**Background**

A hobby robot builder who works alone makes teaching robots, and a few schools want copies. Pupils write the program on a PC. The robot reports what it senses and obeys. The product is a two-wheeled bug robot with antennae, left open so that pupils can see how it works. The lesson starts from a game controller, so the robot carries a gamepad's control face.

**Goals**

- Drive forward and back and turn on the spot, at 0.15 m/s or more on a level floor with fresh cells.
- Cross 5° ramps, and stop on them, without dropping its nose.
- Feel a wall ahead before the body meets it. In maze lessons the robot keeps a wall on its left, which it must feel too. A sideways touch of 0.2 N on an antenna must register.
- Measure distances from 150 to 700 mm ahead and to both sides.
- Find a 19 mm black tape on a white floor.
- Run for 90 minutes on AA cells at 3 V.
- Keep its link to the PC over 8 m.

**Constraints**

- Five robots a year. There is no money for moulds, and one person assembles with hand tools.
- Bought parts and material: at most €130 a robot.
- At rest it fits a storage tray 380 × 190 mm and 120 mm deep.
- Mass with cells: at most 420 g.
- The control face has two thumb sticks and the seven-key rubber mat sold as a gamepad spare. It takes a 10 N thumb.
- A wall may push an antenna's tip straight back with 5.6 N.
- A hand may press 50 N on the middle of the battery cover.
- A wheel held still for a few seconds must do no harm.
- Dry indoor use; no sealing is needed.

---

**What a classroom does to a small robot**

Three loads matter: a hand on the battery cover (50 N), a wall against an antenna (5.6 N) and a held wheel. Balance matters as much, because two wheels need a third support and the sensors crowd the nose. Positions below are measured from the axle.

**Keeping an unsupported nose up**

1. *Two driven wheels and a tail castor.* Each wheel has its own motor, so the robot turns on the spot. The castor stem stands 139 mm behind the axle, which leaves the nose free for sensors and gives a hand on the battery cover room. At 99 mm, with the castor turned diagonally forward, a press on the cover's middle would lie only about 1 mm inside the line from wheel to roller. Here it lies 19 mm inside.

2. *The cells sit on the tail.* The pieces add up to an estimated 388 g, against a first budget of 335 g. I work with the heavier figure. The centre of mass is estimated at 18 mm behind the axle and 50 mm up, so the nose dips at atan(18/50) = 20°. With the 64 g battery box over the axle, the centre would move forward by 64 × 67/388 = 11 mm. On a 5° descent the nose would then dip at about 0.5 m/s² of braking, less than the drives give. That fails the ramp.

3. *Gentle starts and stops, and feet for a thumb.* The controller ramps the drives over 0.2 s. From 0.217 m/s that is 1.1 m/s². On a 5° descent the nose stays up to about 2.7 m/s². A thumb still tips it: about 2 N on the foremost key is enough. So a nylon standoff under each side of the deck, 48 mm ahead of the axle, catches the nose. It ends 5 mm above the floor, and the foot of a 5° ramp rises at most 51.5 × tan 5° = 4.5 mm beneath it.

**A deck that takes screws in its edge**

4. *One flat ABS plate, 6 mm thick.* The distance sensors screw to its edges, and a 2.9 mm screw leaves 1.5 mm of plastic on each side. Aluminium 3 mm thick couldn't take those screws. Its 18,940 mm² would weigh 153 g against 83 g, and bring the robot to 458 g.

5. *Pockets under the middle and nose.* They are 4 mm deep and save 34,400 mm³ × 1.05 = 36 g, mostly ahead of the axle. The tail stays solid. With 50 N on the battery cover, the ribs 40 mm behind the axle see about 9 MPa and the narrow tail about 7 MPa, which is low for ABS.

6. *A bought furniture castor.* The top of its plate stands 48 mm above the floor and the deck's underside 50 mm. A 2 mm packer fills the gap and makes room for the stem's rivet head.

**Driving from two AA cells**

7. *Plastic gearmotors, 150 to 1.* The motor turns at 9,000 rpm free, so the wheel turns at 60 rpm. On a 69 mm wheel that is 0.217 m/s. At the rated 0.04 N·m it falls to 60 × (1 − 0.04/0.17) = 46 rpm, or 0.17 m/s. A 5° climb needs 3.8 N × sin 5° × 34.5/2 = 0.006 N·m per wheel. Even with a friction coefficient of 1, the tyres slip at 0.06 N·m, well below the 0.17 N·m stall. Encoders would add cost, and the brief asks for no measured travel.

8. *A bracket of the deck's own sheet.* The motor's sleeve sits in its window and two screws hold the case. Stall torque loads sleeve and screws with 170/15.5 = 11 N. The bracket stands in a seat 1.5 mm deep, under two M3 countersunk screws.

9. *Supply.* A closed battery holder has the main switch and a 1.1 A resettable fuse. Each motor, 0.7 A stalled, has a 1.8 A H-bridge. Step-up converters give the distance sensors 5 V, and the controller, radio and line board 3.3 V.

**Antennae that give way**

10. *The rod turns in the deck, not on the switch.* A rod fixed to the switch's lever would put the wall's 0.5 N·m into a 3.8 mm arm. Instead each rod stands in a shoe that pivots in the deck and stops there at 12° each way. A fork behind the pivot only flicks the lever. The switch closes at about 7° of antenna swing.

11. *Curved outward, and set unequally.* A straight rod pointing dead ahead would be pushed along its length and not turn. The right antenna is splayed 7.5° and reaches 104 mm beyond the nose. The left, at 25°, reaches about 98 mm from the centreline, 20 mm beyond the body, to feel the maze wall. With both at 25° the spread would be about 196 mm, too wide for the tray.

12. *Glass-filled nylon rod, 4 mm.* With the left antenna on its stop, 5.6 N gives 482 N·mm at the shoe: 482/6.28 = 77 MPa, against roughly 100 MPa for the material. Beyond the stop the rod bends and springs back.

**Eyes, and the gamepad on top**

13. *Three infrared distance units* look ahead, left and right, over 100 to 800 mm.

14. *A line board under the nose* has five infrared lamp and detector pairs, the middle three 19 mm apart. It hangs 40 mm above the floor, so its lamps are lit in turn and read on and off to cancel room light.

15. *One main board* carries the sticks, mat, radio and H-bridges. It slopes 15° down toward the nose, which leaves about 20 mm under its rear edge for plugs and fingers.

**Making five a year**

Even a €2,000 mould shared by ten robots adds €200 to each, more than the whole cost aim.

- Deck: routed from both faces, since pockets, seats and countersinks need controlled depth. A jig drills the edge holes.
- Brackets, board stands, packer: laser-cut ABS sheet; brackets and stands get their edge holes in jigs.
- Battery pad: laser-cut adhesive foam.
- Shoes and caps: nylon powder printing, which forms pivot, fin and fork in one piece.
- Rods: cut from stock and bent hot.
- Boards: etched FR4 with placed parts.
- Bought: gearmotors, wheels, castor, feet, battery holder, mat, sticks, distance sensors, switches and screws.

**Leads and order of assembly**

Under the main board, each kind of lead has its own number of ways: two for a motor, three for a distance sensor, four for a switch, five for the line board. Motor leads run round the deck's edge and are tied to the can.

1. Press in the castor's inserts; screw on stands, brackets and feet.
2. Fit the gearmotors, then packer and castor.
3. Glue the antennae, and fit them and their switches. Their screws come from below, where the line board will cover them.
4. Fit the line board, then the distance sensors.
5. Solder the fuse to the battery holder's switch and stick the holder down.
6. Plug the leads into the main board, screw it on and plug in the supply.
7. Push on the wheels and drive their centre screws.
8. Fit the cells and test with the wheels raised.

Cells change under one lid screw. A gearmotor comes off once its wheel is unscrewed and pulled, its two case screws undone, its lead unplugged and its cable tie cut.

**Check against the brief**

- Drive: met by calculation, 0.17 m/s at rated torque with 3 V at the motors, and a level floor needs less torque; both ways and on the spot.
- 5° ramps: to be tested; the estimated limits of balance are 20° steady and about 14° while braking. The feet set a lower limit: they clear the foot of a 5° ramp by only 5 − 4.5 = 0.5 mm, and touch at about atan(5/51.5) = 5.5°.
- Wall ahead: to be tested. The right tip slides outward only while friction stays below 38.7/109.4 = 0.35; nylon gives about 0.3. A tip that sticks calls for more splay on the right.
- Wall on the left: met; the switch closes with 7 to 9 mm left, depending on play.
- Sideways touch: met, 0.7 N × 5.6/108 = 0.04 N.
- Distances: met by the units' rating.
- Tape: to be tested; 40 mm is high and the signal weak. If it's too weak, longer spacers and screws must lower the board.
- 90 minutes: about 1.5 Ah/0.6 A = 2.5 h; to be tested.
- 8 m link: to be tested.
- Five a year without moulds, and hand assembly: met.
- Tray: met, about 371 × 176 × 105 mm, with the width taken from the right distance sensor to the left antenna.
- Mass: not shown yet. The estimated 388 g lies only 32 g under the limit of 420 g, and the model has none of the boards' chips; these must be added and a finished robot weighed.
- Control face: met by calculation; sticks and mat are fitted. Even if only the 16 mm over a stand's two posts carried it, a thumb on the outermost key would bend the board with 10 × 30/6.8 = 44 MPa, against over 300 MPa for FR4. Under a 10 N thumb on the foremost key the nose dips about 6° and rests on its feet. They then touch the floor 48 mm ahead of the axle and the key stands 37 mm ahead, so the robot tips no further, and it settles back when the thumb lifts.
- 5.6 N on a tip: the rod holds a single push, at 77 MPa against roughly 100. The shoe's stop fin sees about 38 MPa against 48 MPa; to be tested. Fatigue isn't worked out for either, so the test must repeat the bump many times, and a part that cracks must be made thicker.
- 50 N on the cover: met at its middle, 19 mm inside the line from wheel to roller with the castor turned diagonally forward. At the middle of the rear end the press lies about on that line, and the robot's own weight holds it down. A press on a rear corner lies 14 mm outside and can still tip the robot; the tray leaves only 380 − 371 = 9 mm for a longer tail. I have yet to ask whether hands will land there; if so, the tail needs a wider support.
- Held wheel: to be tested. With both motors stalled the robot draws about 1.7 A in all, below the fuse's 2.2 A trip.
- Dry indoor use: met, unsealed.
- €130: not costed; parts and material must be priced before release. Flat sheet, no moulds, hobby gearmotors and no encoders serve it.

Other trade-offs: the right antenna doesn't reach past the right wheel, so only the distance sensor guards that side. The antennae sag by a few degrees in their free pivots. Left and right plugs of one kind can be swapped. The data socket faces the deck and takes only an angled plug. The feet catch on anything more than 5 mm high. The deck's tail ends 159 mm behind the axle and swings wide: with a wall 98 mm left of the centreline, a turn to the right on the spot drives a corner of the castor's plate into it after about 32°, so the robot must steer clear first. This stays open until the builder says whether the maze leaves room for that.

design.py (build123d, millimetres) builds the pieces and their assembly, and ends with product, the parts list, where each made piece names the folder of its shop programs. Its other words: bodies: what moves as one, the first standing still; joins: how the copies of a body hold; joints: a tree, each at 0 in the pose drawn; stops: copies that meet at the end of a range; loops: pins that close a linkage; rolls: how it runs on the floor; cables: drawn only; order: each copy with the way it comes from, and how far; show: about six seconds of the product at work; along: threaded on before the wire is fixed; yearly: how many are made in a year; spec: the ratings, loads, sizes and flows of such a product; drives: what moves each axis. Part 1 of 2:

FILE: design.py
import math

from build123d import *


# x points forward, y to the left, z up; the origin lies on the floor under the middle of the axle.
SIDES = {"right": -1, "left": 1}
DRAFT = 1
DEEP_DRAFT = 0.6
UP = (Align.CENTER, Align.CENTER, Align.MIN)
DOWN = (Align.CENTER, Align.CENTER, Align.MAX)
AHEAD = (Align.MIN, Align.CENTER, Align.CENTER)
BEHIND = (Align.MAX, Align.CENTER, Align.CENTER)

# Screws: thread, head diameter, head height
M3 = (3, 5.6, 2.4)
ST22, ST29 = (2.2, 4.2, 1.8), (2.9, 5.5, 2.4)
SUNK_HEAD_D, SUNK_L = 6.72, 12  # ISO 10642 M3
PILOT_22, PILOT_29, TAP_DRILL_3 = 1.7, 2.3, 2.5
CLEAR_22, CLEAR_3 = 2.4, 3.4
NUT_AF, NUT_T = 5.5, 2.4
WASHER_D, WASHER_T = 7, 0.5
SEMS_L, KEPS_D = 8, 6.2
INSERT_D, INSERT_L, INSERT_HOLE_L = 4, 4, 4.5
FLANGE_D, FLANGE_T = 8, 0.6

# Deck: one flat plate
DECK_T, DECK_Z = 6, 50
DECK_TOP = DECK_Z + DECK_T
DECK_HALF, NOSE_X = 64, 84
TAIL_X, TAIL_HALF = -159, 10
FLANK_X, FLANK_R = -17, 170
NOTCH_X, NOTCH_Y = (-1, 31), 51
DECK_CORNER, INSIDE_CORNER = 1, 3.5  # inside corners take a 6 mm cutter
SPARE_HOLE, SPARE_HOLE_D = (72, 47), 5
# Pockets in its underside lighten the nose; the tail stays solid and keeps the castor down
POCKET_DEPTH, RIB_HALF = 4, 1.5
SIDE_POCKETS = [
    [(-46, RIB_HALF), (-17, RIB_HALF), (-17, 57), (-46, 32)],
    [(-14, RIB_HALF), (27, RIB_HALF), (27, 38), (-14, 38)],
    [(30, RIB_HALF), (50, RIB_HALF), (50, 48), (30, 48)],
    [(53, 33), (66, 33), (66, 60), (53, 60)],
]
NOSE_POCKET = [(53, -12), (80, -12), (80, 12), (53, 12)]
POCKETS = [[(x, side * y) for x, y in corners] for side in SIDES.values() for corners in SIDE_POCKETS] + [NOSE_POCKET]
EDGE_PILOT_DEPTH = 8.5
SPOT_D, SPOT_DEPTH = 5, 1  # sinks the heads of the switches' screws

# Feet, bought standoffs: they catch the nose when a thumb tips it, and clear the foot of a 5 deg ramp
FOOT_AT, FOOT_AF, FOOT_L, FOOT_TAP_L, FOOT_SCREW_L = (48, 57), 6, 45, 10, 12

# Wheel, bought with its tyre: z = 0 is its inner face
WHEEL_D, WHEEL_W = 69, 8
AXLE_Z = WHEEL_D / 2
RIM_R, RIM_INNER_R = 32, 29.8
RIDGE_H, RIDGE_W = 0.8, 2  # keys the tyre
TYRE_STRETCH, TYRE_SHOULDER = 0.7, 1.8  # the tyre's bore is 2 % under the rim
DISC_Z = (3.5, 6.5)
WINDOWS, WINDOW_ANGLE, WINDOW_R, WINDOW_CORNER = 5, 35, (7.2, 27.5), 1.5
RING_R, RING_T = (11, 18), 1.2
HUB_D, HUB_Z = 11, (-1, 7.6)
HUB_RECESS_D, HUB_SEAT_Z, HUB_SOCKET_Z = 8, 5.8, 4.5
WHEEL_ANGLE = -8

# Gearmotor, bought: x from its shaft toward its nose, which dips; z outward from the case's inner face
CASE_Y, CASE_TILT = 48, 16
CASE_R, CASE_NOSE_X, CASE_NOSE_R, CASE_EDGE = 12.5, 23, 9, 0.8
CASE_DEPTH, LID_T = 12.4, 1.6
LID_TOP = CASE_DEPTH + LID_T
CASE_SCREWS, CASE_SCREW_L = [(21.5, side * 6) for side in (-1, 1)], 19
WHEEL_Z = 19
SHAFT_D, SHAFT_FLATS, SHAFT_STEP, SHAFT_BORE, SHAFT_Z = 7, 5, 0.15, 7.1, 6  # the 7 mm double-flat shaft of hobby gearmotors
BEARING_D, BEARING_H = 10, 2
# Its motor, of size 130, stands in a sleeve on the inner face
MOTOR_X, MOTOR_D, MOTOR_FLATS, MOTOR_L = 6, 20, 15, 25
SLEEVE_D, SLEEVE_FLATS, SLEEVE_L = 22, 17, 7
MOTOR_TAG_Y, MOTOR_TAG_L = 6.5, 3
TIE_Z, TIE_W, TIE_T, TIE_LEAD_Y = -18, 2.5, 1, 3.5

# Motor bracket, from the deck's sheet: x forward and y up from the axle. It stands in a seat of the deck, and the sleeve in its window
BRACKET_T, BRACKET_X, BRACKET_CORNER = DECK_T, (-11, 22), 5
BRACKET_EDGE = [(22, 7), (27, 1), (22.5, -16.5), (-3, -17), (-11, -7)]  # round its lower end, from the front
SEAT_DEPTH, SEAT_PLAY, SEAT_RELIEF = 1.5, 0.4, 2.4
BRACKET_TOP = DECK_Z + SEAT_DEPTH - AXLE_Z
BRACKET_Y = CASE_Y - BRACKET_T / 2
BRACKET_SCREW_X, BRACKET_TAP_L, BRACKET_DRILL_L = (-6, 17), 8.5, 9.5
WINDOW_PLAY = 0.4

# Castor, bought: x forward from the stem, z from the floor
CASTOR_X, CASTOR_ANGLE = -139, 23
PLATE_W, PLATE_T, PLATE_CORNER = 38, 1.5, 3
PLATE_HOLE_PITCH, PLATE_HOLE_D = 28, 4.5
PLATE_SCREWS = (-13, 13)
PACKER_W, PACKER_T, PACKER_CORNER, RIVET_ROOM_D = 17, 2, 1, 9
PLATE_TOP = DECK_Z - PACKER_T
PLATE_Z = PLATE_TOP - PLATE_T
HOOD_Z, HOOD_WALL, HOOD_EDGE = (4, 31.5), 1.8, 2.5
HOOD_BACK, HOOD_HALF, HOOD_BACK_R = -42, 13.5, 10
TOWER_X, TOWER_R, TOWER_TOP, TOWER_EDGE = -7.5, 15, 34, 1
HOOD_RIM = [(HOOD_BACK + 2, 7.5), (-30, HOOD_Z[0]), (-12, HOOD_Z[0]), (TOWER_X + TOWER_R, 7)]  # it dips round the roller
SOCKET_D, SOCKET_BORE, SOCKET_Z = 8.6, 5.2, 20
STEM_D, STEM_EDGE = 5, 0.4
STEM_COLLAR_D, STEM_COLLAR_H, STEM_NECK_D = 11.5, 5.5, 8
STEM_GROOVE_D, STEM_GROOVE_W = 9.5, 1.5
RIVET_D, RIVET_HEAD_D, RIVET_HEAD_H = 5, 7, 1.2
TRAIL, ROLLER_D, ROLLER_W = 22, 28, 18
ROLLER_HUB_D, ROLLER_HUB_L, ROLLER_BORE, ROLLER_WALL = 6.8, 19, 3.2, 1.8
AXLE_D, AXLE_L, AXLE_RIB_W = 3, 24, 6

# Battery box with switch, bought, for two IEC LR6 cells: x and y from its middle, z from its underside
BOX_X = -67
BOX_L, BOX_W, BOX_H, BOX_WALL, BOX_CORNER = 69, 33, 19, 1.4, 2
BOX_LID_T, BOX_EDGE = 1.5, 0.9
TRAY_H = BOX_H - BOX_LID_T
PAD_L, PAD_W, PAD_T, PAD_CORNER, PAD_X = 52, 20, 4, 2, -65
CELL_D, CELL_L, CELL_Y = 14.3, 50.3, 7.4
CELL_Z = BOX_WALL + CELL_D / 2
SPRING_D, SPRING_WIRE, SPRING_L, SPRING_FREE_L = 4.8, 0.5, 5.5, 8.5
CONTACT_T, CONTACT_H = 0.5, 12
BRIDGE_X, BRIDGE_W = -32.4, 29
TERMINAL_X, TERMINAL_W = BRIDGE_X + SPRING_L + CELL_L, 13.2
TAG_W, TAG_H = 3, 3
FUSE_AT, FUSE_D, FUSE_T, FUSE_PITCH, FUSE_LEG_D = (26.9, -11, 7.5), 7.4, 3, 5, 0.5
PARTITION_T, PARTITION_H = 1.4, 13
SLIDE_AT, SLIDE_BODY, SLIDE_PLAY = (29, 0), (6.6, 12.7, 6.4), 0.2  # slide switch SS-12D10
SLIDE_Z = TRAY_H - SLIDE_BODY[2]
SLIDE_PIN_PITCH, SLIDE_PIN, SLIDE_PIN_L = 4.7, (1.2, 0.8), 5
FUSE_LEG = (SLIDE_AT[0] - (SLIDE_PIN[0] + FUSE_LEG_D) / 2 - FUSE_AT[0], SLIDE_AT[1] - SLIDE_PIN_PITCH + SLIDE_PIN[1] / 2 - FUSE_AT[1])  # its upper leg lies on the switch's pin
SLIDE_TRAVEL, SLIDE_KNOB = 2.2, (3, 3, 3.2)
LID_SCREW_AT, LID_WELL_D, LID_WELL_Z = (27.4, 11.2), 4.6, 16.6
LID_BOSS_TOP = LID_WELL_Z - 1.2
TONGUE_W, TONGUE_T, TONGUE_Z, TONGUE_REACH, TONGUE_PLAY = 6, 1.2, 14.6, 1, 0.3
BRIDGE_H = TONGUE_Z - BOX_WALL - TONGUE_PLAY  # it ends under the lid's tongue
TONGUE_ROOT_X = -BOX_L / 2 + BOX_WALL + 0.85
LEAD_SLOT_W, LEAD_SLOTS = 1.1, [(0, 4.4), (-CELL_Y, 14.3)]  # they pinch the leads' insulation

# Main board: x down its slope, z from its underside
BOARD_T, BOARD_Z, BOARD_TILT = 1.6, 71, 15
BOARD_EDGE = [(-24, 33), (-14, 33), (-2, 58), (22, 52), (38, 43)]
BOARD_CORNER = 1
STAND_T, STAND_Y, STAND_POSTS, STAND_POST_W, STAND_BAR_H = 6, 17, (-19, 33), 8, 8
STAND_SCREW_X, STAND_PILOT_DEPTH = (-10, 12), 8
BOARD_SCREWS = [(x, side * STAND_Y) for side in SIDES.values() for x in STAND_POSTS]
STICKS = [(-2, -16), (19.5, 35)]
STICK_W, STICK_H, STICK_BASE_H, STICK_PIVOT, STICK_TOP, STICK_TILT = 14, 12, 1.5, 7, 19.5, 23
STICK_LEGS, STICK_LEG_HOLE = (10, 12.6), 1.4
POT_T, POT_W = 3.2, 9.5
CLICK_SIZE, CLICK_Y, CLICK_Z = (6.5, 5.2), -7.8, 2
KEYS = {"A": (11, -37), "B": (22, -47), "X": (22, -26.5), "Y": (33, -37), "START": (23, -12), "GUIDE": (17, 0), "BACK": (23, 12)}
KEY_R = {name: 6.5 if name == "GUIDE" else 5 for name in KEYS}
KEY_H, MAT_T, MAT_MARGIN = 4.2, 0.9, 1.2
MAT_FRAME, MAT_FRAME_H, MAT_FRAME_WALL = (7, 6), 3.6, 1.1  # a raised rim amid the four keys
PILL_D, PILL_T, KEY_STROKE = 4, 0.5, 0.7  # a carbon pill under each key bridges its pads
MAT_PEGS, PEG_HOLE_D, PEG_BARB = [(22, -37), (22.5, -19.2)], 2, 0.35
PORT_X, PORT_SIZE = 34.5, (9, 19, 5.5)
SHOULDER_X, SHOULDER_Y = 35, 26
LAMP_AT = (27.5, 4.5)
SUPPLY_AT, SUPPLY_SOCKET, SUPPLY_PLUG = (-20.5, 4), (4.5, 5.9, 6), (3.4, 4.8)  # JST PH, top entry
# JST GH sockets under the board, each where a finger reaches its latch: ways, middle of the mouth, way it faces; each kind of lead has its own number of ways
WAYS = {2: "Two", 3: "Three", 4: "Four", 5: "Five"}
GH_PITCH, GH_DEPTH, GH_H, GH_INSERT, GH_PLUG_L = 1.25, 4, 4.2, 2.6, 5.7
GH_CATCH, GH_BARB = 0.8, 0.35
SOCKETS = {
    "right motor": (2, (-19, -32), -90),
    "left motor": (2, (-19, 32), 90),
    "right bump": (4, (-10, -39), -154),
    "left bump": (4, (-10, 39), 154),
    "right range": (3, (15, -52.7), -76),
    "left range": (3, (15, 52.7), 76),
    "front range": (3, (26, -48.7), -61),
    "line": (5, (-5, -49.5), -154),
}

# Line board: x from its own middle, z from its underside
LINE_X, LINE_HALF_L, LINE_HALF_W = 71, 10, 62
LINE_TONGUE_X, LINE_TONGUE_HALF = -20, 28
LINE_SCREWS = [(-15, side * 23) for side in SIDES.values()]
LINE_HOLE_D, LINE_PAIRS = 3.2, (-57, -19, 0, 19, 57)  # the middle three lie a tape's width apart
LINE_SOCKET = (-9, -42)  # underneath, where a finger reaches its latch
SPACER_D, SPACER_L = 6, 8
LINE_Z = DECK_Z - SPACER_L - BOARD_T

# Range sensor, Sharp GP2Y0A21 with a JST PH socket: x is its line of sight
RANGE_X = 56
RANGE_BODY, RANGE_LENS = (6.3, 29.5, 13), (7.2, 29.5, 8.4)
RANGE_PITCH, RANGE_EAR_D, RANGE_EAR_T = 37, 7.5, 1.5
RANGE_PCB_T, RANGE_PCB_GAP, RANGE_TAB_W, RANGE_TAB_TOP = 1.2, 0.2, 10, 12.5  # its card stands clear of the deck
RANGE_JOINTS, RANGE_PIN_D = [(-2, 7.8), (0, 7.8), (2, 7.8), (-3, 11), (3, 11)], 0.7  # the socket's solder joints on the back of the card
PH_PITCH, PH_DEPTH, PH_PLUG_H, PH_GRIP = 2, 5, 6.8, 0.06

# Antenna and bump switch: x forward from the shoe's pivot, z from the top of the deck.
# The shoe turns in the deck and stops in it; its fork only flicks the switch's lever, to either side.
FEELER_AT, FEELER_SWING = (79, 25.5), 12
FEELER_SPLAY = {"right": 7.5, "left": 25}  # the two antennae are alike, but the left one is set further out
SHOE_X, SHOE_HALF, SHOE_H, SHOE_TAIL_HALF, SHOE_TAIL_H = (-6.6, 5), 3.6, 6.7, 2.6, 5
PIVOT_D, PIVOT_PLAY, PIVOT_FLOAT, PIVOT_PILOT_DEPTH = 5, 0.3, 0.6, 6.9  # the float keeps the screw's flange off the deck, whose thickness is the sheet's as sold
PIVOT_L = DECK_T + PIVOT_FLOAT
FIN_L, FIN_T, FIN_H, KEYHOLE_L, KEYHOLE_CORNER = 5.5, 2.6, 4.5, 7.2, 1.1  # a fin on the pivot swings in a keyhole of the deck
FORK_X, FORK_PLAY = -4.2, 0.25  # the fork is open down to the deck, so that the shoe rocks clear of the lever
BUMP_X = -7.6
BUMP_BODY, BUMP_HOLES = (6.5, 12.8, 4.8), [(-4.6, -3.25), (-4.6, 3.25)]  # from the middle of the switch's face
BUMP_SIDE = (6, 1, 3.8)  # the cream plate that closes its outer side
BUMP_TAGS, BUMP_TAG, SOLDER_D = (-3.8, 3.8), (5, 0.5, 2), 2.6
LEVER_PIVOT, LEVER_L, LEVER_KNOB_D, LEVER_T, LEVER_W, LEVER_TRAVEL = -1.8, 3.8, 2, 0.9, 2.6, 30
ROD_Z, ROD_SEAT_L, GLUE_GAP = 3.6, 8, 0.2
ROD_D, ROD_ROOT_L, ROD_BEND_R, ROD_BEND, ROD_TIP_L, ROD_ROLL, ROD_EDGE = 4, 37, 95, 32, 22, 14, 0.4
CAP_D, CAP_L, CAP_DEPTH = 6.2, 24, 22

WIRE_D, SUPPLY_WIRE_D = 1, 1.2  # AWG 26, the most that a GH plug takes, and AWG 24
INSULATION = {"red": "#e0323a", "black": "black", "white": "white", "yellow": "#e6c41e", "blue": "#2f5fc4"}


def lean(height, angle=DRAFT):
    return height * math.tan(math.radians(angle))


def downward(z):
    return Plane((0, 0, z), (1, 0, 0), (0, 0, -1))


def polar(radius, degrees):
    return radius * math.cos(math.radians(degrees)), radius * math.sin(math.radians(degrees))


# Where the sub-assemblies stand
AXLE = {side: Location((0, side * CASE_Y, AXLE_Z), (-side * 90, 0, 0)) for side in SIDES.values()}
GEARBOX = {side: frame * Rot(0, 0, side * CASE_TILT) for side, frame in AXLE.items()}
CASTOR = Location((CASTOR_X, 0, 0), (0, 0, CASTOR_ANGLE))
BOX = Pos(BOX_X, 0, DECK_TOP + PAD_T)
BOARD = Location((0, 0, BOARD_Z), (0, BOARD_TILT, 0))
BOARD_FACE = BOARD * Pos(0, 0, BOARD_T)
LINE = Pos(LINE_X, 0, LINE_Z)
RANGE = {
    "right": Location((RANGE_X, -DECK_HALF, DECK_Z + DECK_T / 2), (0, 0, -90)),
    "left": Location((RANGE_X, DECK_HALF, DECK_Z + DECK_T / 2), (0, 0, 90)),
    "front": Pos(NOSE_X, 0, DECK_Z + DECK_T / 2),
}
FEELER = {side: Location((FEELER_AT[0], side * FEELER_AT[1], DECK_TOP), (0, 0, side * FEELER_SPLAY[name])) for name, side in SIDES.items()}
BUMP = {side: frame * Location((BUMP_X, 0, BUMP_BODY[2] / 2), (90 + side * 90, 0, 0)) for side, frame in FEELER.items()}  # the left one lies on its back
ROD = {side: frame * Location((SHOE_X[1], 0, ROD_Z), (90 - side * (90 - ROD_ROLL), 0, 0)) for side, frame in FEELER.items()}
SUPPLY = BOARD_FACE * Pos(*SUPPLY_AT)
SOCKET_AT = {name: BOARD * Location((*at, 0), (0, 0, angle)) * Rot(180, 0, 0) for name, (_, at, angle) in SOCKETS.items()}
SOCKET_AT["line board"] = LINE * Location((*LINE_SOCKET, 0), (0, 0, 180)) * Rot(180, 0, 0)


def point(frame, x=0, y=0, z=0):
    return (frame * Pos(x, y, z)).position


def way(frame, x=0, y=0, z=0):
    return point(frame, x, y, z) - frame.position


# Where the deck takes screws
DECK_INSERTS = [(CASTOR_X + x, 0) for x in PLATE_SCREWS]
BRACKET_SCREWS = [(x, side * BRACKET_Y) for side in SIDES.values() for x in BRACKET_SCREW_X]
STAND_SCREWS = [(x, side * STAND_Y) for side in SIDES.values() for x in STAND_SCREW_X]
DECK_BOLTS = [(LINE_X + x, y) for x, y in LINE_SCREWS]
FOOT_SCREWS = [(FOOT_AT[0], side * FOOT_AT[1]) for side in SIDES.values()]
SWITCH_SCREWS = [tuple(point(frame, *at))[:2] for frame in BUMP.values() for at in BUMP_HOLES]
RANGE_SCREWS = [frame * Location((0, side * RANGE_PITCH / 2, 0), (0, 90, 0)) for frame in RANGE.values() for side in (-1, 1)]


def deck_outline():
    with BuildSketch() as plan:
        with BuildLine():
            Polyline((FLANK_X, -DECK_HALF), (NOSE_X, -DECK_HALF), (NOSE_X, DECK_HALF), (FLANK_X, DECK_HALF))
            RadiusArc((FLANK_X, DECK_HALF), (TAIL_X, TAIL_HALF), FLANK_R)
            Line((TAIL_X, TAIL_HALF), (TAIL_X, -TAIL_HALF))
            RadiusArc((TAIL_X, -TAIL_HALF), (FLANK_X, -DECK_HALF), FLANK_R)
        make_face()
        fillet(plan.vertices(), DECK_CORNER)
        with Locations(*[(sum(NOTCH_X) / 2, side * DECK_HALF) for side in SIDES.values()]):
            RectangleRounded(NOTCH_X[1] - NOTCH_X[0], 2 * (DECK_HALF - NOTCH_Y), INSIDE_CORNER, mode=Mode.SUBTRACT)
        fillet([v for v in plan.vertices() if round(v.X) in NOTCH_X and round(abs(v.Y)) == DECK_HALF], DECK_CORNER)
    return plan.sketch


def pocket(corners):
    with BuildSketch() as floor:
        Polygon(*corners, align=None)
        fillet(floor.vertices(), INSIDE_CORNER)
    return floor.sketch


def bracket_seat(side):
    """Its corners are relieved for the bracket's square ones."""
    length, width = BRACKET_X[1] - BRACKET_X[0] + SEAT_PLAY, BRACKET_T + SEAT_PLAY
    with BuildSketch() as seat, Locations((sum(BRACKET_X) / 2, side * BRACKET_Y)):
        Rectangle(length, width)
        with GridLocations(length - SEAT_RELIEF / 2, width - SEAT_RELIEF / 2, 2, 2):
            Circle(SEAT_RELIEF / 2)
    return seat.sketch


def keyhole(side):
    """The bore of an antenna's pivot; the flanks behind it stop the fin."""
    root = Vector(polar(FIN_T / 2, 90 - FEELER_SWING))
    flank = [root, root + polar(KEYHOLE_L, 180 - FEELER_SWING)]
    with BuildSketch() as opening:
        Polygon(*[(p.X, p.Y) for p in flank], *[(p.X, -p.Y) for p in flank[::-1]], align=None)
        fillet(opening.vertices().group_by(Axis.X)[0], KEYHOLE_CORNER)
        Circle((PIVOT_D + PIVOT_PLAY) / 2)
    return Pos(0, 0, -DECK_TOP) * FEELER[side] * opening.sketch


def make_deck():
    with BuildPart() as deck:
        extrude(deck_outline(), DECK_T)
        for corners in POCKETS:
            extrude(pocket(corners), POCKET_DEPTH, dir=(0, 0, 1), mode=Mode.SUBTRACT)
        for side in SIDES.values():
            extrude(bracket_seat(side), SEAT_DEPTH, dir=(0, 0, 1), mode=Mode.SUBTRACT)
            extrude(keyhole(side), DECK_T, dir=(0, 0, 1), mode=Mode.SUBTRACT)
        for diameter, depth, places in ((INSERT_D, INSERT_HOLE_L, DECK_INSERTS), (SPOT_D, SPOT_DEPTH, SWITCH_SCREWS)):
            with Locations(*places):
                Cylinder(diameter / 2, depth, align=UP, mode=Mode.SUBTRACT)
        for diameter, places in ((SPARE_HOLE_D, [SPARE_HOLE]), (CLEAR_3, STAND_SCREWS + DECK_BOLTS + FOOT_SCREWS), (CLEAR_22, SWITCH_SCREWS)):
            with Locations(*places):
                Hole(diameter / 2)
        with Locations(*[(*at, DECK_T) for at in BRACKET_SCREWS]):
            CounterSinkHole(CLEAR_3 / 2, SUNK_HEAD_D / 2, counter_sink_angle=90)
        with Locations(*[Pos(0, 0, -DECK_Z) * frame for frame in RANGE_SCREWS]):
            Cylinder(PILOT_29 / 2, EDGE_PILOT_DEPTH, align=DOWN, mode=Mode.SUBTRACT)
    return deck.part


def double_flat(diameter, flats):
    with BuildSketch() as section:
        Circle(diameter / 2)
        Rectangle(flats, diameter + 1, mode=Mode.INTERSECT)
    return section.sketch


def wheel_windows():
    with BuildSketch() as window:
        Polygon((0, 0), polar(WHEEL_D, -WINDOW_ANGLE / 2), polar(WHEEL_D, WINDOW_ANGLE / 2), align=None)
        Circle(WINDOW_R[1], mode=Mode.INTERSECT)
        Circle(WINDOW_R[0], mode=Mode.SUBTRACT)
        fillet(window.vertices(), WINDOW_CORNER)
    return Sketch([window.face().rotate(Axis.Z, k * 360 / WINDOWS) for k in range(WINDOWS)])


def make_wheel():
    middle, hub_r = WHEEL_W / 2, HUB_D / 2
    with BuildPart() as wheel:
        with BuildSketch(Plane.XZ):
            Polygon(
                (0, HUB_Z[0]), (hub_r, HUB_Z[0]), (hub_r + lean(DISC_Z[0] - HUB_Z[0]), DISC_Z[0]),
                (RIM_INNER_R, DISC_Z[0]), (RIM_INNER_R + lean(DISC_Z[0]), 0), (RIM_R - lean(middle), 0),
                (RIM_R, middle - RIDGE_W / 2), (RIM_R + RIDGE_H, middle - RIDGE_W / 4), (RIM_R + RIDGE_H, middle + RIDGE_W / 4), (RIM_R, middle + RIDGE_W / 2),
                (RIM_R - lean(middle), WHEEL_W), (RIM_INNER_R + 0.5, WHEEL_W), (RIM_INNER_R, DISC_Z[1]),
                (hub_r + 0.5, DISC_Z[1]), (hub_r, HUB_Z[1]), (HUB_RECESS_D / 2 + 0.2, HUB_Z[1]), (HUB_RECESS_D / 2, HUB_SEAT_Z), (0, HUB_SEAT_Z),
                align=None)
        revolve(axis=Axis.Z)
        extrude(Plane.XY.offset(DISC_Z[0]) * wheel_windows(), DISC_Z[1] - DISC_Z[0], dir=(0, 0, 1), mode=Mode.SUBTRACT)
        with BuildSketch(Plane.XY.offset(DISC_Z[0])):
            Circle(RING_R[1])
            Circle(RING_R[0], mode=Mode.SUBTRACT)
        extrude(amount=RING_T)
        extrude(Plane.XY.offset(HUB_Z[0]) * double_flat(SHAFT_D - SHAFT_STEP + 0.05, SHAFT_FLATS + 0.05), HUB_SOCKET_Z - HUB_Z[0], taper=DEEP_DRAFT, mode=Mode.SUBTRACT)
        Hole(CLEAR_22 / 2)
    return wheel.part


def make_tyre():
    bore = RIM_R - TYRE_STRETCH
    with BuildPart() as tyre:
        with BuildSketch(Plane.XZ) as section:
            with Locations((bore, 0)):
                Rectangle(WHEEL_D / 2 - bore, WHEEL_W, align=Align.MIN)
            fillet(section.vertices().group_by(Axis.X)[-1], TYRE_SHOULDER)
            with Locations((bore, WHEEL_W / 2)):
                Polygon((0, -RIDGE_W / 2 - 0.1), (RIDGE_H + TYRE_STRETCH, -RIDGE_W / 4), (RIDGE_H + TYRE_STRETCH, RIDGE_W / 4), (0, RIDGE_W / 2 + 0.1), align=None, mode=Mode.SUBTRACT)
        revolve(axis=Axis.Z)
    return tyre.part


def make_output_shaft():
    """z is that of the case."""
    flats_z, end_z = WHEEL_Z + HUB_Z[0] - 0.3, WHEEL_Z + HUB_SOCKET_Z
    with BuildPart() as shaft:
        with Locations((0, 0, SHAFT_Z)):
            Cylinder(SHAFT_D / 2, flats_z - SHAFT_Z, align=UP)
        extrude(Pos(0, 0, flats_z) * double_flat(SHAFT_D - SHAFT_STEP, SHAFT_FLATS), end_z - flats_z, taper=DEEP_DRAFT)
        chamfer(shaft.edges().group_by(Axis.Z)[-1], 0.4)
        with Locations((0, 0, end_z)):
            Hole(PILOT_22 / 2, 6.5)
    return shaft.part


def case_outline():
    radii = {0: CASE_R, CASE_NOSE_X: CASE_NOSE_R}
    slant = math.degrees(math.acos((CASE_R - CASE_NOSE_R) / CASE_NOSE_X))
    with BuildSketch() as outline:
        for x, radius in radii.items():
            with Locations((x, 0)):
                Circle(radius)
        flank = [Vector(x, 0) + polar(radius, -slant) for x, radius in radii.items()]
        Polygon(*[(p.X, p.Y) for p in flank], *[(p.X, -p.Y) for p in flank[::-1]], align=None)
    return outline.sketch


def make_gear_case():
    """Its four spur stages, 150 to 1, lie inside the bought unit"""
    with BuildPart() as case:
        extrude(case_outline(), CASE_DEPTH)
        extrude(Pos(MOTOR_X, 0) * double_flat(SLEEVE_D, SLEEVE_FLATS), -SLEEVE_L)
        chamfer(case.edges().group_by(Axis.Z)[0], 0.5)
        extrude(Pos(MOTOR_X, 0) * double_flat(MOTOR_D, MOTOR_FLATS), -SLEEVE_L, mode=Mode.SUBTRACT)
        with Locations((0, 0, CASE_DEPTH)):
            Hole(SHAFT_BORE / 2, CASE_DEPTH - SHAFT_Z)
        with Locations(*CASE_SCREWS):
            Hole(CLEAR_22 / 2)
    return case.part


def make_gear_lid():
    """z = 0 is the face that lies on the case."""
    with BuildPart() as lid:
        extrude(case_outline(), LID_T)
        fillet(lid.edges().group_by(Axis.Z)[-1], CASE_EDGE)
        Cylinder(BEARING_D / 2, LID_T + BEARING_H, align=UP)
        Hole(SHAFT_BORE / 2)
        with Locations(*CASE_SCREWS):
            Hole(CLEAR_22 / 2)
    return lid.part


def make_motor():
    with BuildPart() as motor:
        extrude(double_flat(MOTOR_D, MOTOR_FLATS), -MOTOR_L)
        with Locations((0, 0, -MOTOR_L)):
            Cylinder(5, 2, align=DOWN)
            with Locations((0, -MOTOR_TAG_Y), (0, MOTOR_TAG_Y)):
                Box(2, 0.4, MOTOR_TAG_L, align=DOWN)
    return motor.part


def make_capacitor():
    with BuildPart() as capacitor:
        Cylinder(2.5, 2, align=DOWN)
        fillet(capacitor.edges().filter_by(GeomType.CIRCLE), 0.8)
        with Locations((0, 0, -0.5)):
            Box(0.5, 2 * MOTOR_TAG_Y - 0.4, 0.5)
    return capacitor.part


def make_cable_tie():
    """Drawn tight round the motor and its two leads."""
    with BuildPart() as tie:
        with BuildSketch():
            for grow, mode in ((TIE_T, Mode.ADD), (0, Mode.SUBTRACT)):
                add(Circle(MOTOR_D / 2 + grow, mode=Mode.PRIVATE) & Pos(-WIRE_D / 2, 0) * Rectangle(MOTOR_FLATS + WIRE_D + 2 * grow, 2 * MOTOR_D, mode=Mode.PRIVATE), mode=mode)
        extrude(amount=TIE_W / 2, both=True)
        with Locations((MOTOR_FLATS / 2, 0)):
            Box(3.6, 4.5, 4.5, align=AHEAD)
    return tie.part


def bracket_outline():
    with BuildSketch() as outline:
        Polygon(*BRACKET_EDGE[::-1], *[(x, BRACKET_TOP) for x in BRACKET_X[::-1]], align=None)
        fillet([v for v in outline.vertices() if v.Y < BRACKET_TOP - 1], BRACKET_CORNER)
        with Locations(Rot(0, 0, -CASE_TILT) * Pos(MOTOR_X, 0)):
            add(double_flat(SLEEVE_D + WINDOW_PLAY, SLEEVE_FLATS + WINDOW_PLAY), mode=Mode.SUBTRACT)
    return outline.sketch


BRACKET_PILOTS = [tuple(point(Rot(0, 0, -CASE_TILT), *at))[:2] for at in CASE_SCREWS]


def make_motor_bracket():
    """It fits either side."""
    with BuildPart() as bracket:
        extrude(bracket_outline(), BRACKET_T, dir=(0, 0, 1))
        with Locations(*BRACKET_PILOTS):
            Hole(PILOT_22 / 2)
        with Locations(*[Location((x, BRACKET_TOP, BRACKET_T / 2), (-90, 0, 0)) for x in BRACKET_SCREW_X]):
            Hole(M3[0] / 2, BRACKET_TAP_L)
            Hole(TAP_DRILL_3 / 2, BRACKET_DRILL_L)
    return bracket.part


def make_castor_packer():
    with BuildPart() as packer:
        with BuildSketch():
            RectangleRounded(PLATE_W, PACKER_W, PACKER_CORNER)
        extrude(amount=PACKER_T)
        Hole(RIVET_ROOM_D / 2)
        with Locations(*[(x, 0) for x in PLATE_SCREWS]):
            Hole(CLEAR_3 / 2)
    return packer.part


def make_castor_plate():
    with BuildPart() as plate:
        with BuildSketch():
            RectangleRounded(PLATE_W, PLATE_W, PLATE_CORNER)
        extrude(amount=PLATE_T)
        Hole(RIVET_D / 2 + 0.05)
        with GridLocations(PLATE_HOLE_PITCH, PLATE_HOLE_PITCH, 2, 2):
            Hole(PLATE_HOLE_D / 2)
        with Locations(*[(x, 0) for x in PLATE_SCREWS]):
            Hole(CLEAR_3 / 2)
    return plate.part


def make_castor_stem():
    """z is the height above the floor. The grip ring that keeps the hood on it lies inside the bought unit"""
    collar_top, edge = TOWER_TOP + STEM_COLLAR_H, STEM_EDGE
    with BuildPart() as stem:
        with BuildSketch(Plane.XZ):
            Polygon(
                (0, SOCKET_Z), (STEM_D / 2 - edge, SOCKET_Z), (STEM_D / 2, SOCKET_Z + edge), (STEM_D / 2, TOWER_TOP),
                (STEM_COLLAR_D / 2 - edge, TOWER_TOP), (STEM_COLLAR_D / 2, TOWER_TOP + edge), (STEM_COLLAR_D / 2, collar_top - edge), (STEM_COLLAR_D / 2 - edge, collar_top),
                (STEM_NECK_D / 2, collar_top), (STEM_NECK_D / 2, PLATE_Z), (RIVET_D / 2, PLATE_Z), (RIVET_D / 2, PLATE_TOP),
                (RIVET_HEAD_D / 2, PLATE_TOP), (RIVET_HEAD_D / 2, PLATE_TOP + RIVET_HEAD_H), (0, PLATE_TOP + RIVET_HEAD_H),
                align=None)
            with Locations((STEM_GROOVE_D / 2, TOWER_TOP + STEM_COLLAR_H / 2)):
                Rectangle(STEM_COLLAR_D, STEM_GROOVE_W, align=(Align.MIN, Align.CENTER), mode=Mode.SUBTRACT)
        revolve(axis=Axis.Z)
    return stem.part


def hood_body(inset=0):
    """The hood's outer shape or, with an inset, the room in it."""
    with BuildPart() as body:
        with BuildSketch(Plane.XY.offset(HOOD_Z[0])):
            with Locations((HOOD_BACK + inset, 0)):
                Rectangle(TOWER_X - HOOD_BACK - inset, 2 * (HOOD_HALF - inset), align=(Align.MIN, Align.CENTER))
        extrude(amount=HOOD_Z[1] - HOOD_Z[0] - inset, taper=DRAFT)
        fillet(body.faces().sort_by(Axis.Z)[-1].edges().sort_by(Axis.X)[0], HOOD_BACK_R - inset)
        fillet([e for e in body.edges() if e.center().Z > HOOD_Z[0] + 1 and e.center().X < TOWER_X - 2 and abs(e.center().Y) > 1], HOOD_EDGE - inset)
        with Locations((TOWER_X, 0, HOOD_Z[0])):
            height = TOWER_TOP - HOOD_Z[0] - inset
            Cone(TOWER_R - inset, TOWER_R - inset - lean(height), height, align=UP)
        fillet(body.faces().sort_by(Axis.Z)[-1].edges(), TOWER_EDGE - inset / 4)
    return body.part


def under_hood(reach=HOOD_HALF + 5):
    """All that lies under the hood's rim, so far round it."""
    (back, back_z), (front, front_z) = HOOD_RIM[0], HOOD_RIM[-1]
    with BuildPart() as room:
        with BuildSketch(Plane.XZ):
            Polygon((back - reach, back_z), (back - reach, -reach), (front + reach, -reach), (front + reach, front_z), *HOOD_RIM[::-1], align=None)
        extrude(amount=reach, both=True)
    return room.part


def make_castor_hood():
    rib_y, rib_h = ROLLER_HUB_L / 2 + 0.05, HOOD_Z[1] - HOOD_Z[0] - 1
    with BuildPart() as hood:
        add(hood_body())
        add(hood_body(HOOD_WALL), mode=Mode.SUBTRACT)
        with Locations((0, 0, SOCKET_Z)):
            height = TOWER_TOP - SOCKET_Z - 1
            Cone(SOCKET_D / 2, SOCKET_D / 2 + lean(height), height, align=UP)
        with BuildSketch(downward(HOOD_Z[0] + rib_h)):  # a rib on each cheek carries the roller's pin
            with Locations((-TRAIL, 0)):
                Rectangle(AXLE_RIB_W, 2 * (HOOD_HALF - 1.2))
                Rectangle(AXLE_RIB_W, 2 * rib_y, mode=Mode.SUBTRACT)
        extrude(amount=rib_h, taper=DEEP_DRAFT)
        with Locations((0, 0, SOCKET_Z)):
            height = TOWER_TOP - SOCKET_Z
            Cone(SOCKET_BORE / 2, SOCKET_BORE / 2 + lean(height, DEEP_DRAFT), height, align=UP, mode=Mode.SUBTRACT)
        with Locations((0, 0, TOWER_TOP)):
            Cone(SOCKET_BORE / 2, SOCKET_BORE / 2 + 0.5, 0.5, align=DOWN, mode=Mode.SUBTRACT)
        with Locations(Location((-TRAIL, -AXLE_L / 2, ROLLER_D / 2), (-90, 0, 0))):
            Cylinder(AXLE_D / 2, 2 * HOOD_HALF, align=UP, mode=Mode.SUBTRACT)
        add(under_hood(), mode=Mode.SUBTRACT)
    return hood.part


def make_castor_roller():
    rim, bore, hub, web = ROLLER_D / 2, ROLLER_BORE / 2, ROLLER_HUB_D / 2, ROLLER_WALL / 2
    half, draft = ROLLER_W / 2, lean(ROLLER_W / 2)
    with BuildPart() as roller:
        with BuildSketch(Plane.XZ):
            Polygon(
                (bore, 0), (rim, 0), (rim - draft, half - 0.6), (rim - draft - 0.6, half), (rim - ROLLER_WALL, half), (rim - ROLLER_WALL - draft, web),
                (hub + draft, web), (hub, ROLLER_HUB_L / 2), (bore + 0.4, ROLLER_HUB_L / 2), (bore + lean(half, DEEP_DRAFT), half),
                align=None)
            mirror(about=Plane.XZ)
        revolve(axis=Axis.Z)
    return roller.part


def box_outline(inset=0):
    with BuildSketch() as outline:
        RectangleRounded(BOX_L - 2 * inset, BOX_W - 2 * inset, BOX_CORNER - inset)
    return outline.sketch


def make_battery_tray():
    root = Plane.XY.offset(BOX_WALL - 0.4)
    rise = lambda top: top - root.origin.Z
    with BuildPart() as tray:
        extrude(downward(TRAY_H) * box_outline(), TRAY_H, taper=DEEP_DRAFT)
        fillet(tray.edges().group_by(Axis.Z)[0], BOX_EDGE)
        extrude(downward(TRAY_H) * box_outline(BOX_WALL), TRAY_H - BOX_WALL, taper=DEEP_DRAFT, mode=Mode.SUBTRACT)
        with BuildSketch(root):
            with Locations((TERMINAL_X + CONTACT_T, 0)):
                Rectangle(PARTITION_T, BOX_W - BOX_WALL, align=(Align.MIN, Align.CENTER))
        extrude(amount=rise(PARTITION_H), taper=DEEP_DRAFT)
        with Locations((*LID_SCREW_AT, root.origin.Z)):
            Cone(2.3 + lean(LID_BOSS_TOP, DEEP_DRAFT), 2.3, rise(LID_BOSS_TOP), align=UP)
        with Locations((*LID_SCREW_AT, LID_BOSS_TOP)):
            Hole(PILOT_22 / 2, 6.2)
        with BuildSketch(root):  # two ribs carry the switch
            with Locations(*[(BOX_L / 2 - 0.6, SLIDE_AT[1] + side * (SLIDE_BODY[1] / 2 + 0.35)) for side in (-1, 1)]):
                Rectangle(5.4, 2.5, align=(Align.MAX, Align.CENTER))
        extrude(amount=rise(SLIDE_Z + 2), taper=DEEP_DRAFT)
        with Locations((*SLIDE_AT, SLIDE_Z)):
            Box(SLIDE_BODY[0] + SLIDE_PLAY, SLIDE_BODY[1] + SLIDE_PLAY, SLIDE_BODY[2], align=UP, mode=Mode.SUBTRACT)
        with Locations((-BOX_L / 2, 0, TONGUE_Z - TONGUE_PLAY / 2)):
            Box(2 * BOX_WALL + 1, TONGUE_W + 2 * TONGUE_PLAY, TONGUE_T + TONGUE_PLAY, align=UP, mode=Mode.SUBTRACT)
        with BuildSketch(Plane.YZ.offset(BOX_L / 2)):
            with Locations(*LEAD_SLOTS):
                Polygon((-LEAD_SLOT_W / 2, 0), (LEAD_SLOT_W / 2, 0), (LEAD_SLOT_W / 2 + 0.3, TRAY_H), (-LEAD_SLOT_W / 2 - 0.3, TRAY_H), align=None)
        extrude(amount=-BOX_WALL - 0.3, mode=Mode.SUBTRACT)
    return tray.part


def make_battery_lid():
    """z = 0 is the face that lies on the tray."""
    tongue_z, tongue_l = TONGUE_Z - TRAY_H, TONGUE_REACH + 0.7
    with BuildPart() as lid:
        extrude(box_outline(), BOX_LID_T, taper=DRAFT)
        fillet(lid.edges().group_by(Axis.Z)[-1], BOX_EDGE)
        with Locations((TONGUE_ROOT_X, 0, 0)):
            Box(1.2, TONGUE_W, -tongue_z, align=(Align.MIN, Align.CENTER, Align.MAX))
        with Locations((TONGUE_ROOT_X, 0, tongue_z)):
            Box(tongue_l, TONGUE_W, TONGUE_T, align=(Align.MAX, Align.CENTER, Align.MIN))
        with Locations((TONGUE_ROOT_X, 0, 0)):  # the notch over the tongue
            Box(tongue_l + BOX_WALL, TONGUE_W, BOX_LID_T, align=(Align.MAX, Align.CENTER, Align.MIN), mode=Mode.SUBTRACT)
        with Locations((-20, 0), (12, 0)):  # ribs keep the cells down and the lid in line
            Box(1.2, BOX_W - 2 * BOX_WALL - 0.3, TRAY_H - CELL_Z - CELL_D / 2 - 0.5, align=DOWN)
        with Locations((*LID_SCREW_AT, 0)):
            Cylinder(LID_WELL_D / 2 + 0.9, TRAY_H - LID_BOSS_TOP, align=DOWN)
        with Locations((*LID_SCREW_AT, BOX_LID_T)):
            CounterBoreHole(CLEAR_22 / 2, LID_WELL_D / 2, BOX_H - LID_WELL_Z)
        with Locations((SLIDE_AT[0] - TONGUE_REACH / 2, SLIDE_AT[1])):
            Box(SLIDE_KNOB[0] + TONGUE_REACH + 0.6, SLIDE_KNOB[1] + SLIDE_TRAVEL + 0.6, 2 * BOX_LID_T, mode=Mode.SUBTRACT)
    return lid.part


def make_battery_pad():
    with BuildPart() as pad:
        with BuildSketch():
            RectangleRounded(PAD_L, PAD_W, PAD_CORNER)
        extrude(amount=PAD_T)
    return pad.part


def make_bridge_contact():
    """z = 0 is its back; the cells bear on the other face."""
    with BuildPart() as plate:
        with BuildSketch():
            RectangleRounded(BRIDGE_W, BRIDGE_H, 0.5, align=(Align.CENTER, Align.MIN))
        extrude(amount=CONTACT_T)
    return plate.part


def make_terminal_contact():
    with BuildPart() as plate:
        with BuildSketch() as blank:
            Rectangle(TERMINAL_W, CONTACT_H, align=(Align.CENTER, Align.MIN))
            with Locations((0, CONTACT_H)):
                Rectangle(TAG_W, 2 * TAG_H)
            fillet(blank.vertices(), 0.5)
            with Locations((0, CONTACT_H + TAG_H / 2)):
                Circle(0.6, mode=Mode.SUBTRACT)
        extrude(amount=CONTACT_T)
    return plate.part


def make_cell_spring():
    with BuildPart() as spring:
        Cylinder(SPRING_D / 2, SPRING_L, align=UP)
        Hole(SPRING_D / 2 - SPRING_WIRE)
    return spring.part


def make_cell():
    with BuildPart() as cell:
        Cylinder(CELL_D / 2, CELL_L - 1.2, align=UP)
        chamfer(cell.edges().filter_by(GeomType.CIRCLE), 0.4)
        Cylinder(2.55, CELL_L, align=UP)
    return cell.part


def make_fuse():
    with BuildPart() as fuse:
        Cylinder(FUSE_D / 2, FUSE_T, rotation=(0, 90, 0))
        fillet(fuse.edges().filter_by(GeomType.CIRCLE), 0.2)
        with Locations(*[Location((FUSE_LEG[0], 0, side * FUSE_PITCH / 2), (-90, 0, 0)) for side in (-1, 1)]):
            Box(FUSE_LEG_D, FUSE_LEG_D, FUSE_LEG[1], align=UP)
    return fuse.part


def make_power_switch():
    with BuildPart() as switch:
        Box(*SLIDE_BODY, align=UP)
        with Locations(*[(0, y) for y in (-SLIDE_PIN_PITCH, 0, SLIDE_PIN_PITCH)]):
            Box(*SLIDE_PIN, SLIDE_PIN_L, align=DOWN)
        with Locations((0, 0, SLIDE_BODY[2])):
            Box(SLIDE_KNOB[0] + 0.1, SLIDE_KNOB[1] + SLIDE_TRAVEL, 1.5, align=DOWN, mode=Mode.SUBTRACT)
    return switch.part


def make_power_knob():
    with BuildPart() as knob:
        with Locations((0, 0, -1.5)):
            Box(SLIDE_KNOB[0], SLIDE_KNOB[1], SLIDE_KNOB[2] + 1.5, align=UP)
        chamfer(knob.edges().group_by(Axis.Z)[-1], 0.3)
    return knob.part


def stand_top(x):
    """A point of the board's underside in the stand's own plane."""
    at = point(BOARD, x)
    return at.X, at.Z - DECK_TOP


def make_board_stand():
    """x is the robot's, y rises from the deck."""
    rear, front = ([stand_top(x + side * STAND_POST_W / 2) for side in (-1, 1)] for x in STAND_POSTS)
    with BuildPart() as stand:
        with BuildSketch():
            Polygon((rear[0][0] - 3, 0), (front[1][0], 0), front[1], front[0], (front[0][0] - 2, STAND_BAR_H - 3), (STAND_SCREW_X[1] + 8, STAND_BAR_H - 3), (STAND_SCREW_X[1] + 5, STAND_BAR_H), (rear[1][0], STAND_BAR_H), rear[1], rear[0], align=None)
        extrude(amount=STAND_T)
        with Locations(*[Location((x, 0, STAND_T / 2), (90, 0, 0)) for x in STAND_SCREW_X]):
            Hole(PILOT_29 / 2)
        with Locations(*[Location((*stand_top(x), STAND_T / 2), (0, 0, -BOARD_TILT)) * Rot(-90, 0, 0) for x in STAND_POSTS]):
            Cylinder(PILOT_22 / 2, STAND_PILOT_DEPTH, align=DOWN, mode=Mode.SUBTRACT)
    return stand.part


def make_main_board():
    with BuildPart() as board:
        with BuildSketch() as outline:
            Polygon(*[(x, -y) for x, y in BOARD_EDGE], *BOARD_EDGE[::-1], align=None)
            fillet(outline.vertices(), BOARD_CORNER)
        extrude(amount=BOARD_T)
        with Locations(*BOARD_SCREWS):
            Hole(CLEAR_22 / 2)
        with Locations(*MAT_PEGS):
            Hole(PEG_HOLE_D / 2)
        with Locations(*STICKS), GridLocations(*STICK_LEGS, 2, 2):
            Hole(STICK_LEG_HOLE / 2)
    return board.part


def make_button_mat():
    chain = ("A", "B", "Y", "X", "A"), ("X", "START", "GUIDE", "BACK")
    with BuildPart() as mat:
        with BuildSketch():
            for name, at in KEYS.items():
                with Locations(at):
                    Circle(KEY_R[name] + MAT_MARGIN)
            Polygon(*[KEYS[name] for name in chain[0][:4]], align=None)
            for names in chain:
                for a, b in zip(names, names[1:]):
                    SlotArc(Edge.make_line(KEYS[a], KEYS[b]), 2 * KEY_R["A"] - 1)
        extrude(amount=MAT_T)
        with BuildSketch(Plane.XY.offset(MAT_T)):
            with Locations(MAT_PEGS[0]):
                RectangleRounded(*MAT_FRAME, MAT_FRAME_WALL + 0.5)
                RectangleRounded(*[size - 2 * MAT_FRAME_WALL for size in MAT_FRAME], 0.5, mode=Mode.SUBTRACT)
        extrude(amount=MAT_FRAME_H - MAT_T)
        for name, radius in KEY_R.items():
            with Locations(KEYS[name]):
                Cone(radius + 0.4, radius - 0.9, KEY_H - 1.6, align=UP)
                Cone(radius - 0.9, radius - 1, KEY_H, align=UP)
                Cone(radius - 0.4, radius - 1.4, 2, align=UP, mode=Mode.SUBTRACT)
                with Locations((0, 0, KEY_STROKE + PILL_T)):  # the plunger that carries the pill
                    Cylinder(PILL_D / 2, 1, align=UP)
                with Locations((0, 0, KEY_H)):
                    Cone(radius - 2.1, radius - 1.9, 1.2, align=DOWN, mode=Mode.SUBTRACT)
        with Locations(*MAT_PEGS):
            Cylinder(PEG_HOLE_D / 2 - 0.05, BOARD_T, align=DOWN)
            with Locations((0, 0, -BOARD_T)):  # a barb, pulled through the board
                Cone(PEG_HOLE_D / 2 - 0.3, PEG_HOLE_D / 2 + PEG_BARB, 1.6, align=DOWN)
    return mat.part


def make_key_pill():
    with BuildPart() as pill:
        Cylinder(PILL_D / 2, PILL_T, align=UP)
    return pill.part


def make_stick_frame():
    with BuildPart() as frame:
        with Locations((0, 0, STICK_BASE_H)):
            Box(STICK_W, STICK_W, STICK_H - STICK_BASE_H, align=UP)
        fillet(frame.edges().group_by(Axis.Z)[-1], 0.8)
        with Locations((0, 0, STICK_BASE_H)):
            Box(STICK_W - 1, STICK_W - 1, STICK_H - STICK_BASE_H - 0.5, align=UP, mode=Mode.SUBTRACT)
        Hole(5.2)
        with Locations((0, 0, STICK_BASE_H + 1)), GridLocations(*STICK_LEGS, 2, 2):
            Box(1, 0.7, STICK_BASE_H + BOARD_T + 2, align=DOWN)
    return frame.part


def make_stick_base():
    """With the cup that carries the lever, and the cradle of the click switch."""
    with BuildPart() as base:
        Box(STICK_W, STICK_W, STICK_BASE_H, align=UP)
        Cylinder(4.4, STICK_PIVOT + 1, align=UP)
        with Locations((0, -STICK_W / 2, 0)):
            Box(11.5, 6, 3.5, align=(Align.CENTER, Align.MAX, Align.MIN))
        with Locations(Location((0, -STICK_W / 2, STICK_PIVOT), (90, 0, 0))):
            Cylinder(2, 2.5, align=UP)
        with Locations((0, -STICK_W / 2, 0)):
            Box(3, 0.8, STICK_PIVOT, align=(Align.CENTER, Align.MAX, Align.MIN))
        with Locations((0, 0, STICK_PIVOT)):
            Sphere(3.55, mode=Mode.SUBTRACT)
        with Locations((0, CLICK_Y, CLICK_Z)):
            Box(*CLICK_SIZE, 2, align=(Align.CENTER, Align.MAX, Align.MIN), mode=Mode.SUBTRACT)
        with GridLocations(*STICK_LEGS, 2, 2):
            Box(1, 0.7, 2 * STICK_BASE_H, mode=Mode.SUBTRACT)
    return base.part


def make_stick_click():
    with BuildPart() as click:
        Box(*CLICK_SIZE, 2.6, align=(Align.CENTER, Align.MAX, Align.MIN))
        with Locations((0, -CLICK_SIZE[1] / 2, 0)):
            Cylinder(1.5, 3, align=UP)
    return click.part


def make_stick_pot():
    with BuildPart() as pot:
        Box(POT_T, POT_W, STICK_H - 0.5, align=(Align.MIN, Align.CENTER, Align.MIN))
        chamfer(pot.edges().filter_by(Axis.X).group_by(Axis.Z)[-1], 1.5)
        with Locations(Location((POT_T, 0, STICK_PIVOT), (0, 90, 0))):
            Hole(1.8, 0.6)
    return pot.part


def make_stick_lever():
    with BuildPart() as lever:
        extrude(double_flat(4.2, 3.2).rotate(Axis.Z, 90), STICK_TOP - STICK_PIVOT)
        chamfer(lever.edges().group_by(Axis.Z)[-1], 0.4)
        Sphere(3.5)
    return lever.part


def make_service_port():
    with BuildPart() as port:
        Box(*PORT_SIZE, align=UP)
        fillet(port.edges().filter_by(Axis.X).group_by(Axis.Z)[-1], 1)
        with Locations((PORT_SIZE[0] / 2, 0, PORT_SIZE[2] / 2)):
            Box(6, PORT_SIZE[1] - 1.6, PORT_SIZE[2] - 1.6, align=BEHIND, mode=Mode.SUBTRACT)
            with Locations((-1, 0, 0)):
                Box(5, 9, 1.2, align=BEHIND)
    return port.part


def make_shoulder_switch():
    with BuildPart() as switch:
        Box(4.5, 7, 7, align=UP)
        chamfer(switch.edges().filter_by(Axis.X).group_by(Axis.Z)[-1], 0.6)
    return switch.part


def make_shoulder_button():
    with BuildPart() as button:
        Cone(2, 1.7, 2.5, align=UP)
    return button.part


def make_socket(ways):
    """JST GH, side entry: x points out of its mouth, z away from the board."""
    width = GH_PITCH * (ways - 1)
    with BuildPart() as socket:
        Box(GH_DEPTH, width + 4.5, GH_H, align=(Align.MAX, Align.CENTER, Align.MIN))
        with Locations((0, 0, 0.6)):
            Box(GH_INSERT, width + 2.5, 2.6, align=(Align.MAX, Align.CENTER, Align.MIN), mode=Mode.SUBTRACT)
        with Locations((-GH_CATCH, 0, 0.6)):  # the latch's window
            Box(GH_INSERT - GH_CATCH, 1.6, GH_H, align=(Align.MAX, Align.CENTER, Align.MIN), mode=Mode.SUBTRACT)
    return socket.part


def make_plug(ways):
    with BuildPart() as plug:
        with Locations((-GH_INSERT, 0, 0.6)):
            Box(GH_PLUG_L, GH_PITCH * (ways - 1) + 2.5, 2.6, align=(Align.MIN, Align.CENTER, Align.MIN))
        with BuildSketch(Plane.XZ):  # the latch's barb, which also keys it, and its thumb pad
            with Locations((0, 3.2)):
                Polygon((0.2 - GH_INSERT, 0), (-GH_CATCH, 0), (-GH_CATCH, GH_BARB), align=None)
                Polygon((0.4, 0), (2.4, 0), (2.4, 1), (0.4, 0.6), align=None)
        extrude(amount=0.75, both=True)
    return plug.part

def make_supply_socket():
    with BuildPart() as socket:
        Box(*SUPPLY_SOCKET, align=UP)
        with Locations((0, 0, SUPPLY_SOCKET[2])):
            Box(*SUPPLY_PLUG, PH_DEPTH, align=DOWN, mode=Mode.SUBTRACT)
            Box(SUPPLY_SOCKET[0], 1.2, PH_DEPTH, align=(Align.MIN, Align.CENTER, Align.MAX), mode=Mode.SUBTRACT)
    return socket.part


def make_supply_plug():
    with BuildPart() as plug:
        with Locations((0, 0, SUPPLY_SOCKET[2] - PH_DEPTH)):
            Box(SUPPLY_PLUG[0], SUPPLY_PLUG[1] + PH_GRIP, PH_PLUG_H, align=UP)
            Box(SUPPLY_SOCKET[0] / 2, 1, PH_PLUG_H, align=(Align.MIN, Align.CENTER, Align.MIN))  # its key
    return plug.part


def make_line_board():
    with BuildPart() as board:
        with BuildSketch() as outline:
            Rectangle(2 * LINE_HALF_L, 2 * LINE_HALF_W)
            Rectangle(-LINE_TONGUE_X, 2 * LINE_TONGUE_HALF, align=(Align.MAX, Align.CENTER))
            fillet(outline.vertices(), BOARD_CORNER)
        extrude(amount=BOARD_T)
        with Locations(*LINE_SCREWS):
            Hole(LINE_HOLE_D / 2)
    return board.part


def make_spacer():
    with BuildPart() as spacer:
        Cylinder(SPACER_D / 2, SPACER_L, align=UP)
        Hole(1.6)
    return spacer.part


def make_nose_foot():
    """z = 0 is the face that lies under the deck."""
    with BuildPart() as foot:
        with BuildSketch():
            RegularPolygon(FOOT_AF / 2, 6, major_radius=False)
        extrude(amount=-FOOT_L)
        with Locations((0, 0, 0), (0, 0, FOOT_TAP_L - FOOT_L)):
            Cylinder(M3[0] / 2, FOOT_TAP_L, align=DOWN, mode=Mode.SUBTRACT)
    return foot.part


def make_range_sensor():
    face = RANGE_BODY[0] + RANGE_LENS[0]
    with BuildPart() as sensor:
        Box(*RANGE_BODY, align=AHEAD)
        Box(face, *RANGE_LENS[1:], align=AHEAD)
        with BuildSketch(Plane.YZ):
            SlotCenterToCenter(RANGE_PITCH, RANGE_EAR_D)
            with Locations((-RANGE_PITCH / 2, 0), (RANGE_PITCH / 2, 0)):
                Circle(1.6, mode=Mode.SUBTRACT)
        extrude(amount=RANGE_EAR_T)
        with BuildSketch(Plane.YZ.offset(face)):  # the detector's window, and the emitter's
            with Locations((-5.7, 0)):
                Rectangle(15.6, 6.2)
            with Locations((10, 0)):
                Circle(3.2)
        extrude(amount=-1.5, mode=Mode.SUBTRACT)
        with Locations((face - 3.6, -9.5, 0), (face - 3.6, 10, 0)):
            Sphere(3.3, rotation=(0, 0, 180))
        with Locations((face, 3.2, 0)):
            Box(1, 0.6, RANGE_LENS[2], mode=Mode.SUBTRACT)
        extrude(Plane.YZ * range_card(), RANGE_PCB_T, dir=(1, 0, 0), mode=Mode.SUBTRACT)
    return sensor.part


def range_card():
    with BuildSketch() as card:
        Rectangle(RANGE_BODY[1] - 3, RANGE_BODY[2] - 2)
        Rectangle(RANGE_TAB_W, RANGE_TAB_TOP, align=(Align.CENTER, Align.MIN))
    return card.sketch


def make_range_card():
    with BuildPart() as card:
        extrude(Plane.YZ.offset(RANGE_PCB_GAP) * range_card(), RANGE_PCB_T - RANGE_PCB_GAP)
        with Locations(*[Location((0, *at), (0, -90, 0)) for at in RANGE_JOINTS]):
            Hole(RANGE_PIN_D / 2)
    return card.part


def make_range_socket():
    with BuildPart() as socket:
        with Locations((RANGE_PCB_T, 0, RANGE_BODY[2] / 2)):
            Box(4.8, RANGE_TAB_W - 0.5, RANGE_TAB_TOP - RANGE_BODY[2] / 2, align=(Align.MIN, Align.CENTER, Align.MIN))
        with Locations((RANGE_PCB_T + 0.6, 0, RANGE_TAB_TOP)):
            Box(3.6, 7.8, PH_DEPTH, align=(Align.MIN, Align.CENTER, Align.MAX), mode=Mode.SUBTRACT)
            Box(5, 3, PH_DEPTH, align=(Align.MIN, Align.CENTER, Align.MAX), mode=Mode.SUBTRACT)
        with Locations(*[Location((0, *at), (0, -90, 0)) for at in RANGE_JOINTS]):
            Cylinder(RANGE_PIN_D / 2, RANGE_PCB_T, align=DOWN)
            Cone(RANGE_PIN_D + 0.1, RANGE_PIN_D / 2, 0.8, align=UP)
    return socket.part


def make_range_plug():
    with BuildPart() as plug:
        with Locations((RANGE_PCB_T + 0.6, 0, RANGE_TAB_TOP - PH_DEPTH)):
            Box(3.6, 7.8 + PH_GRIP, PH_PLUG_H, align=(Align.MIN, Align.CENTER, Align.MIN))
            with Locations((0, -1.1), (0, 1.1)):  # its keys
                Box(4.3, 0.8, PH_PLUG_H, align=(Align.MIN, Align.CENTER, Align.MIN))
    return plug.part
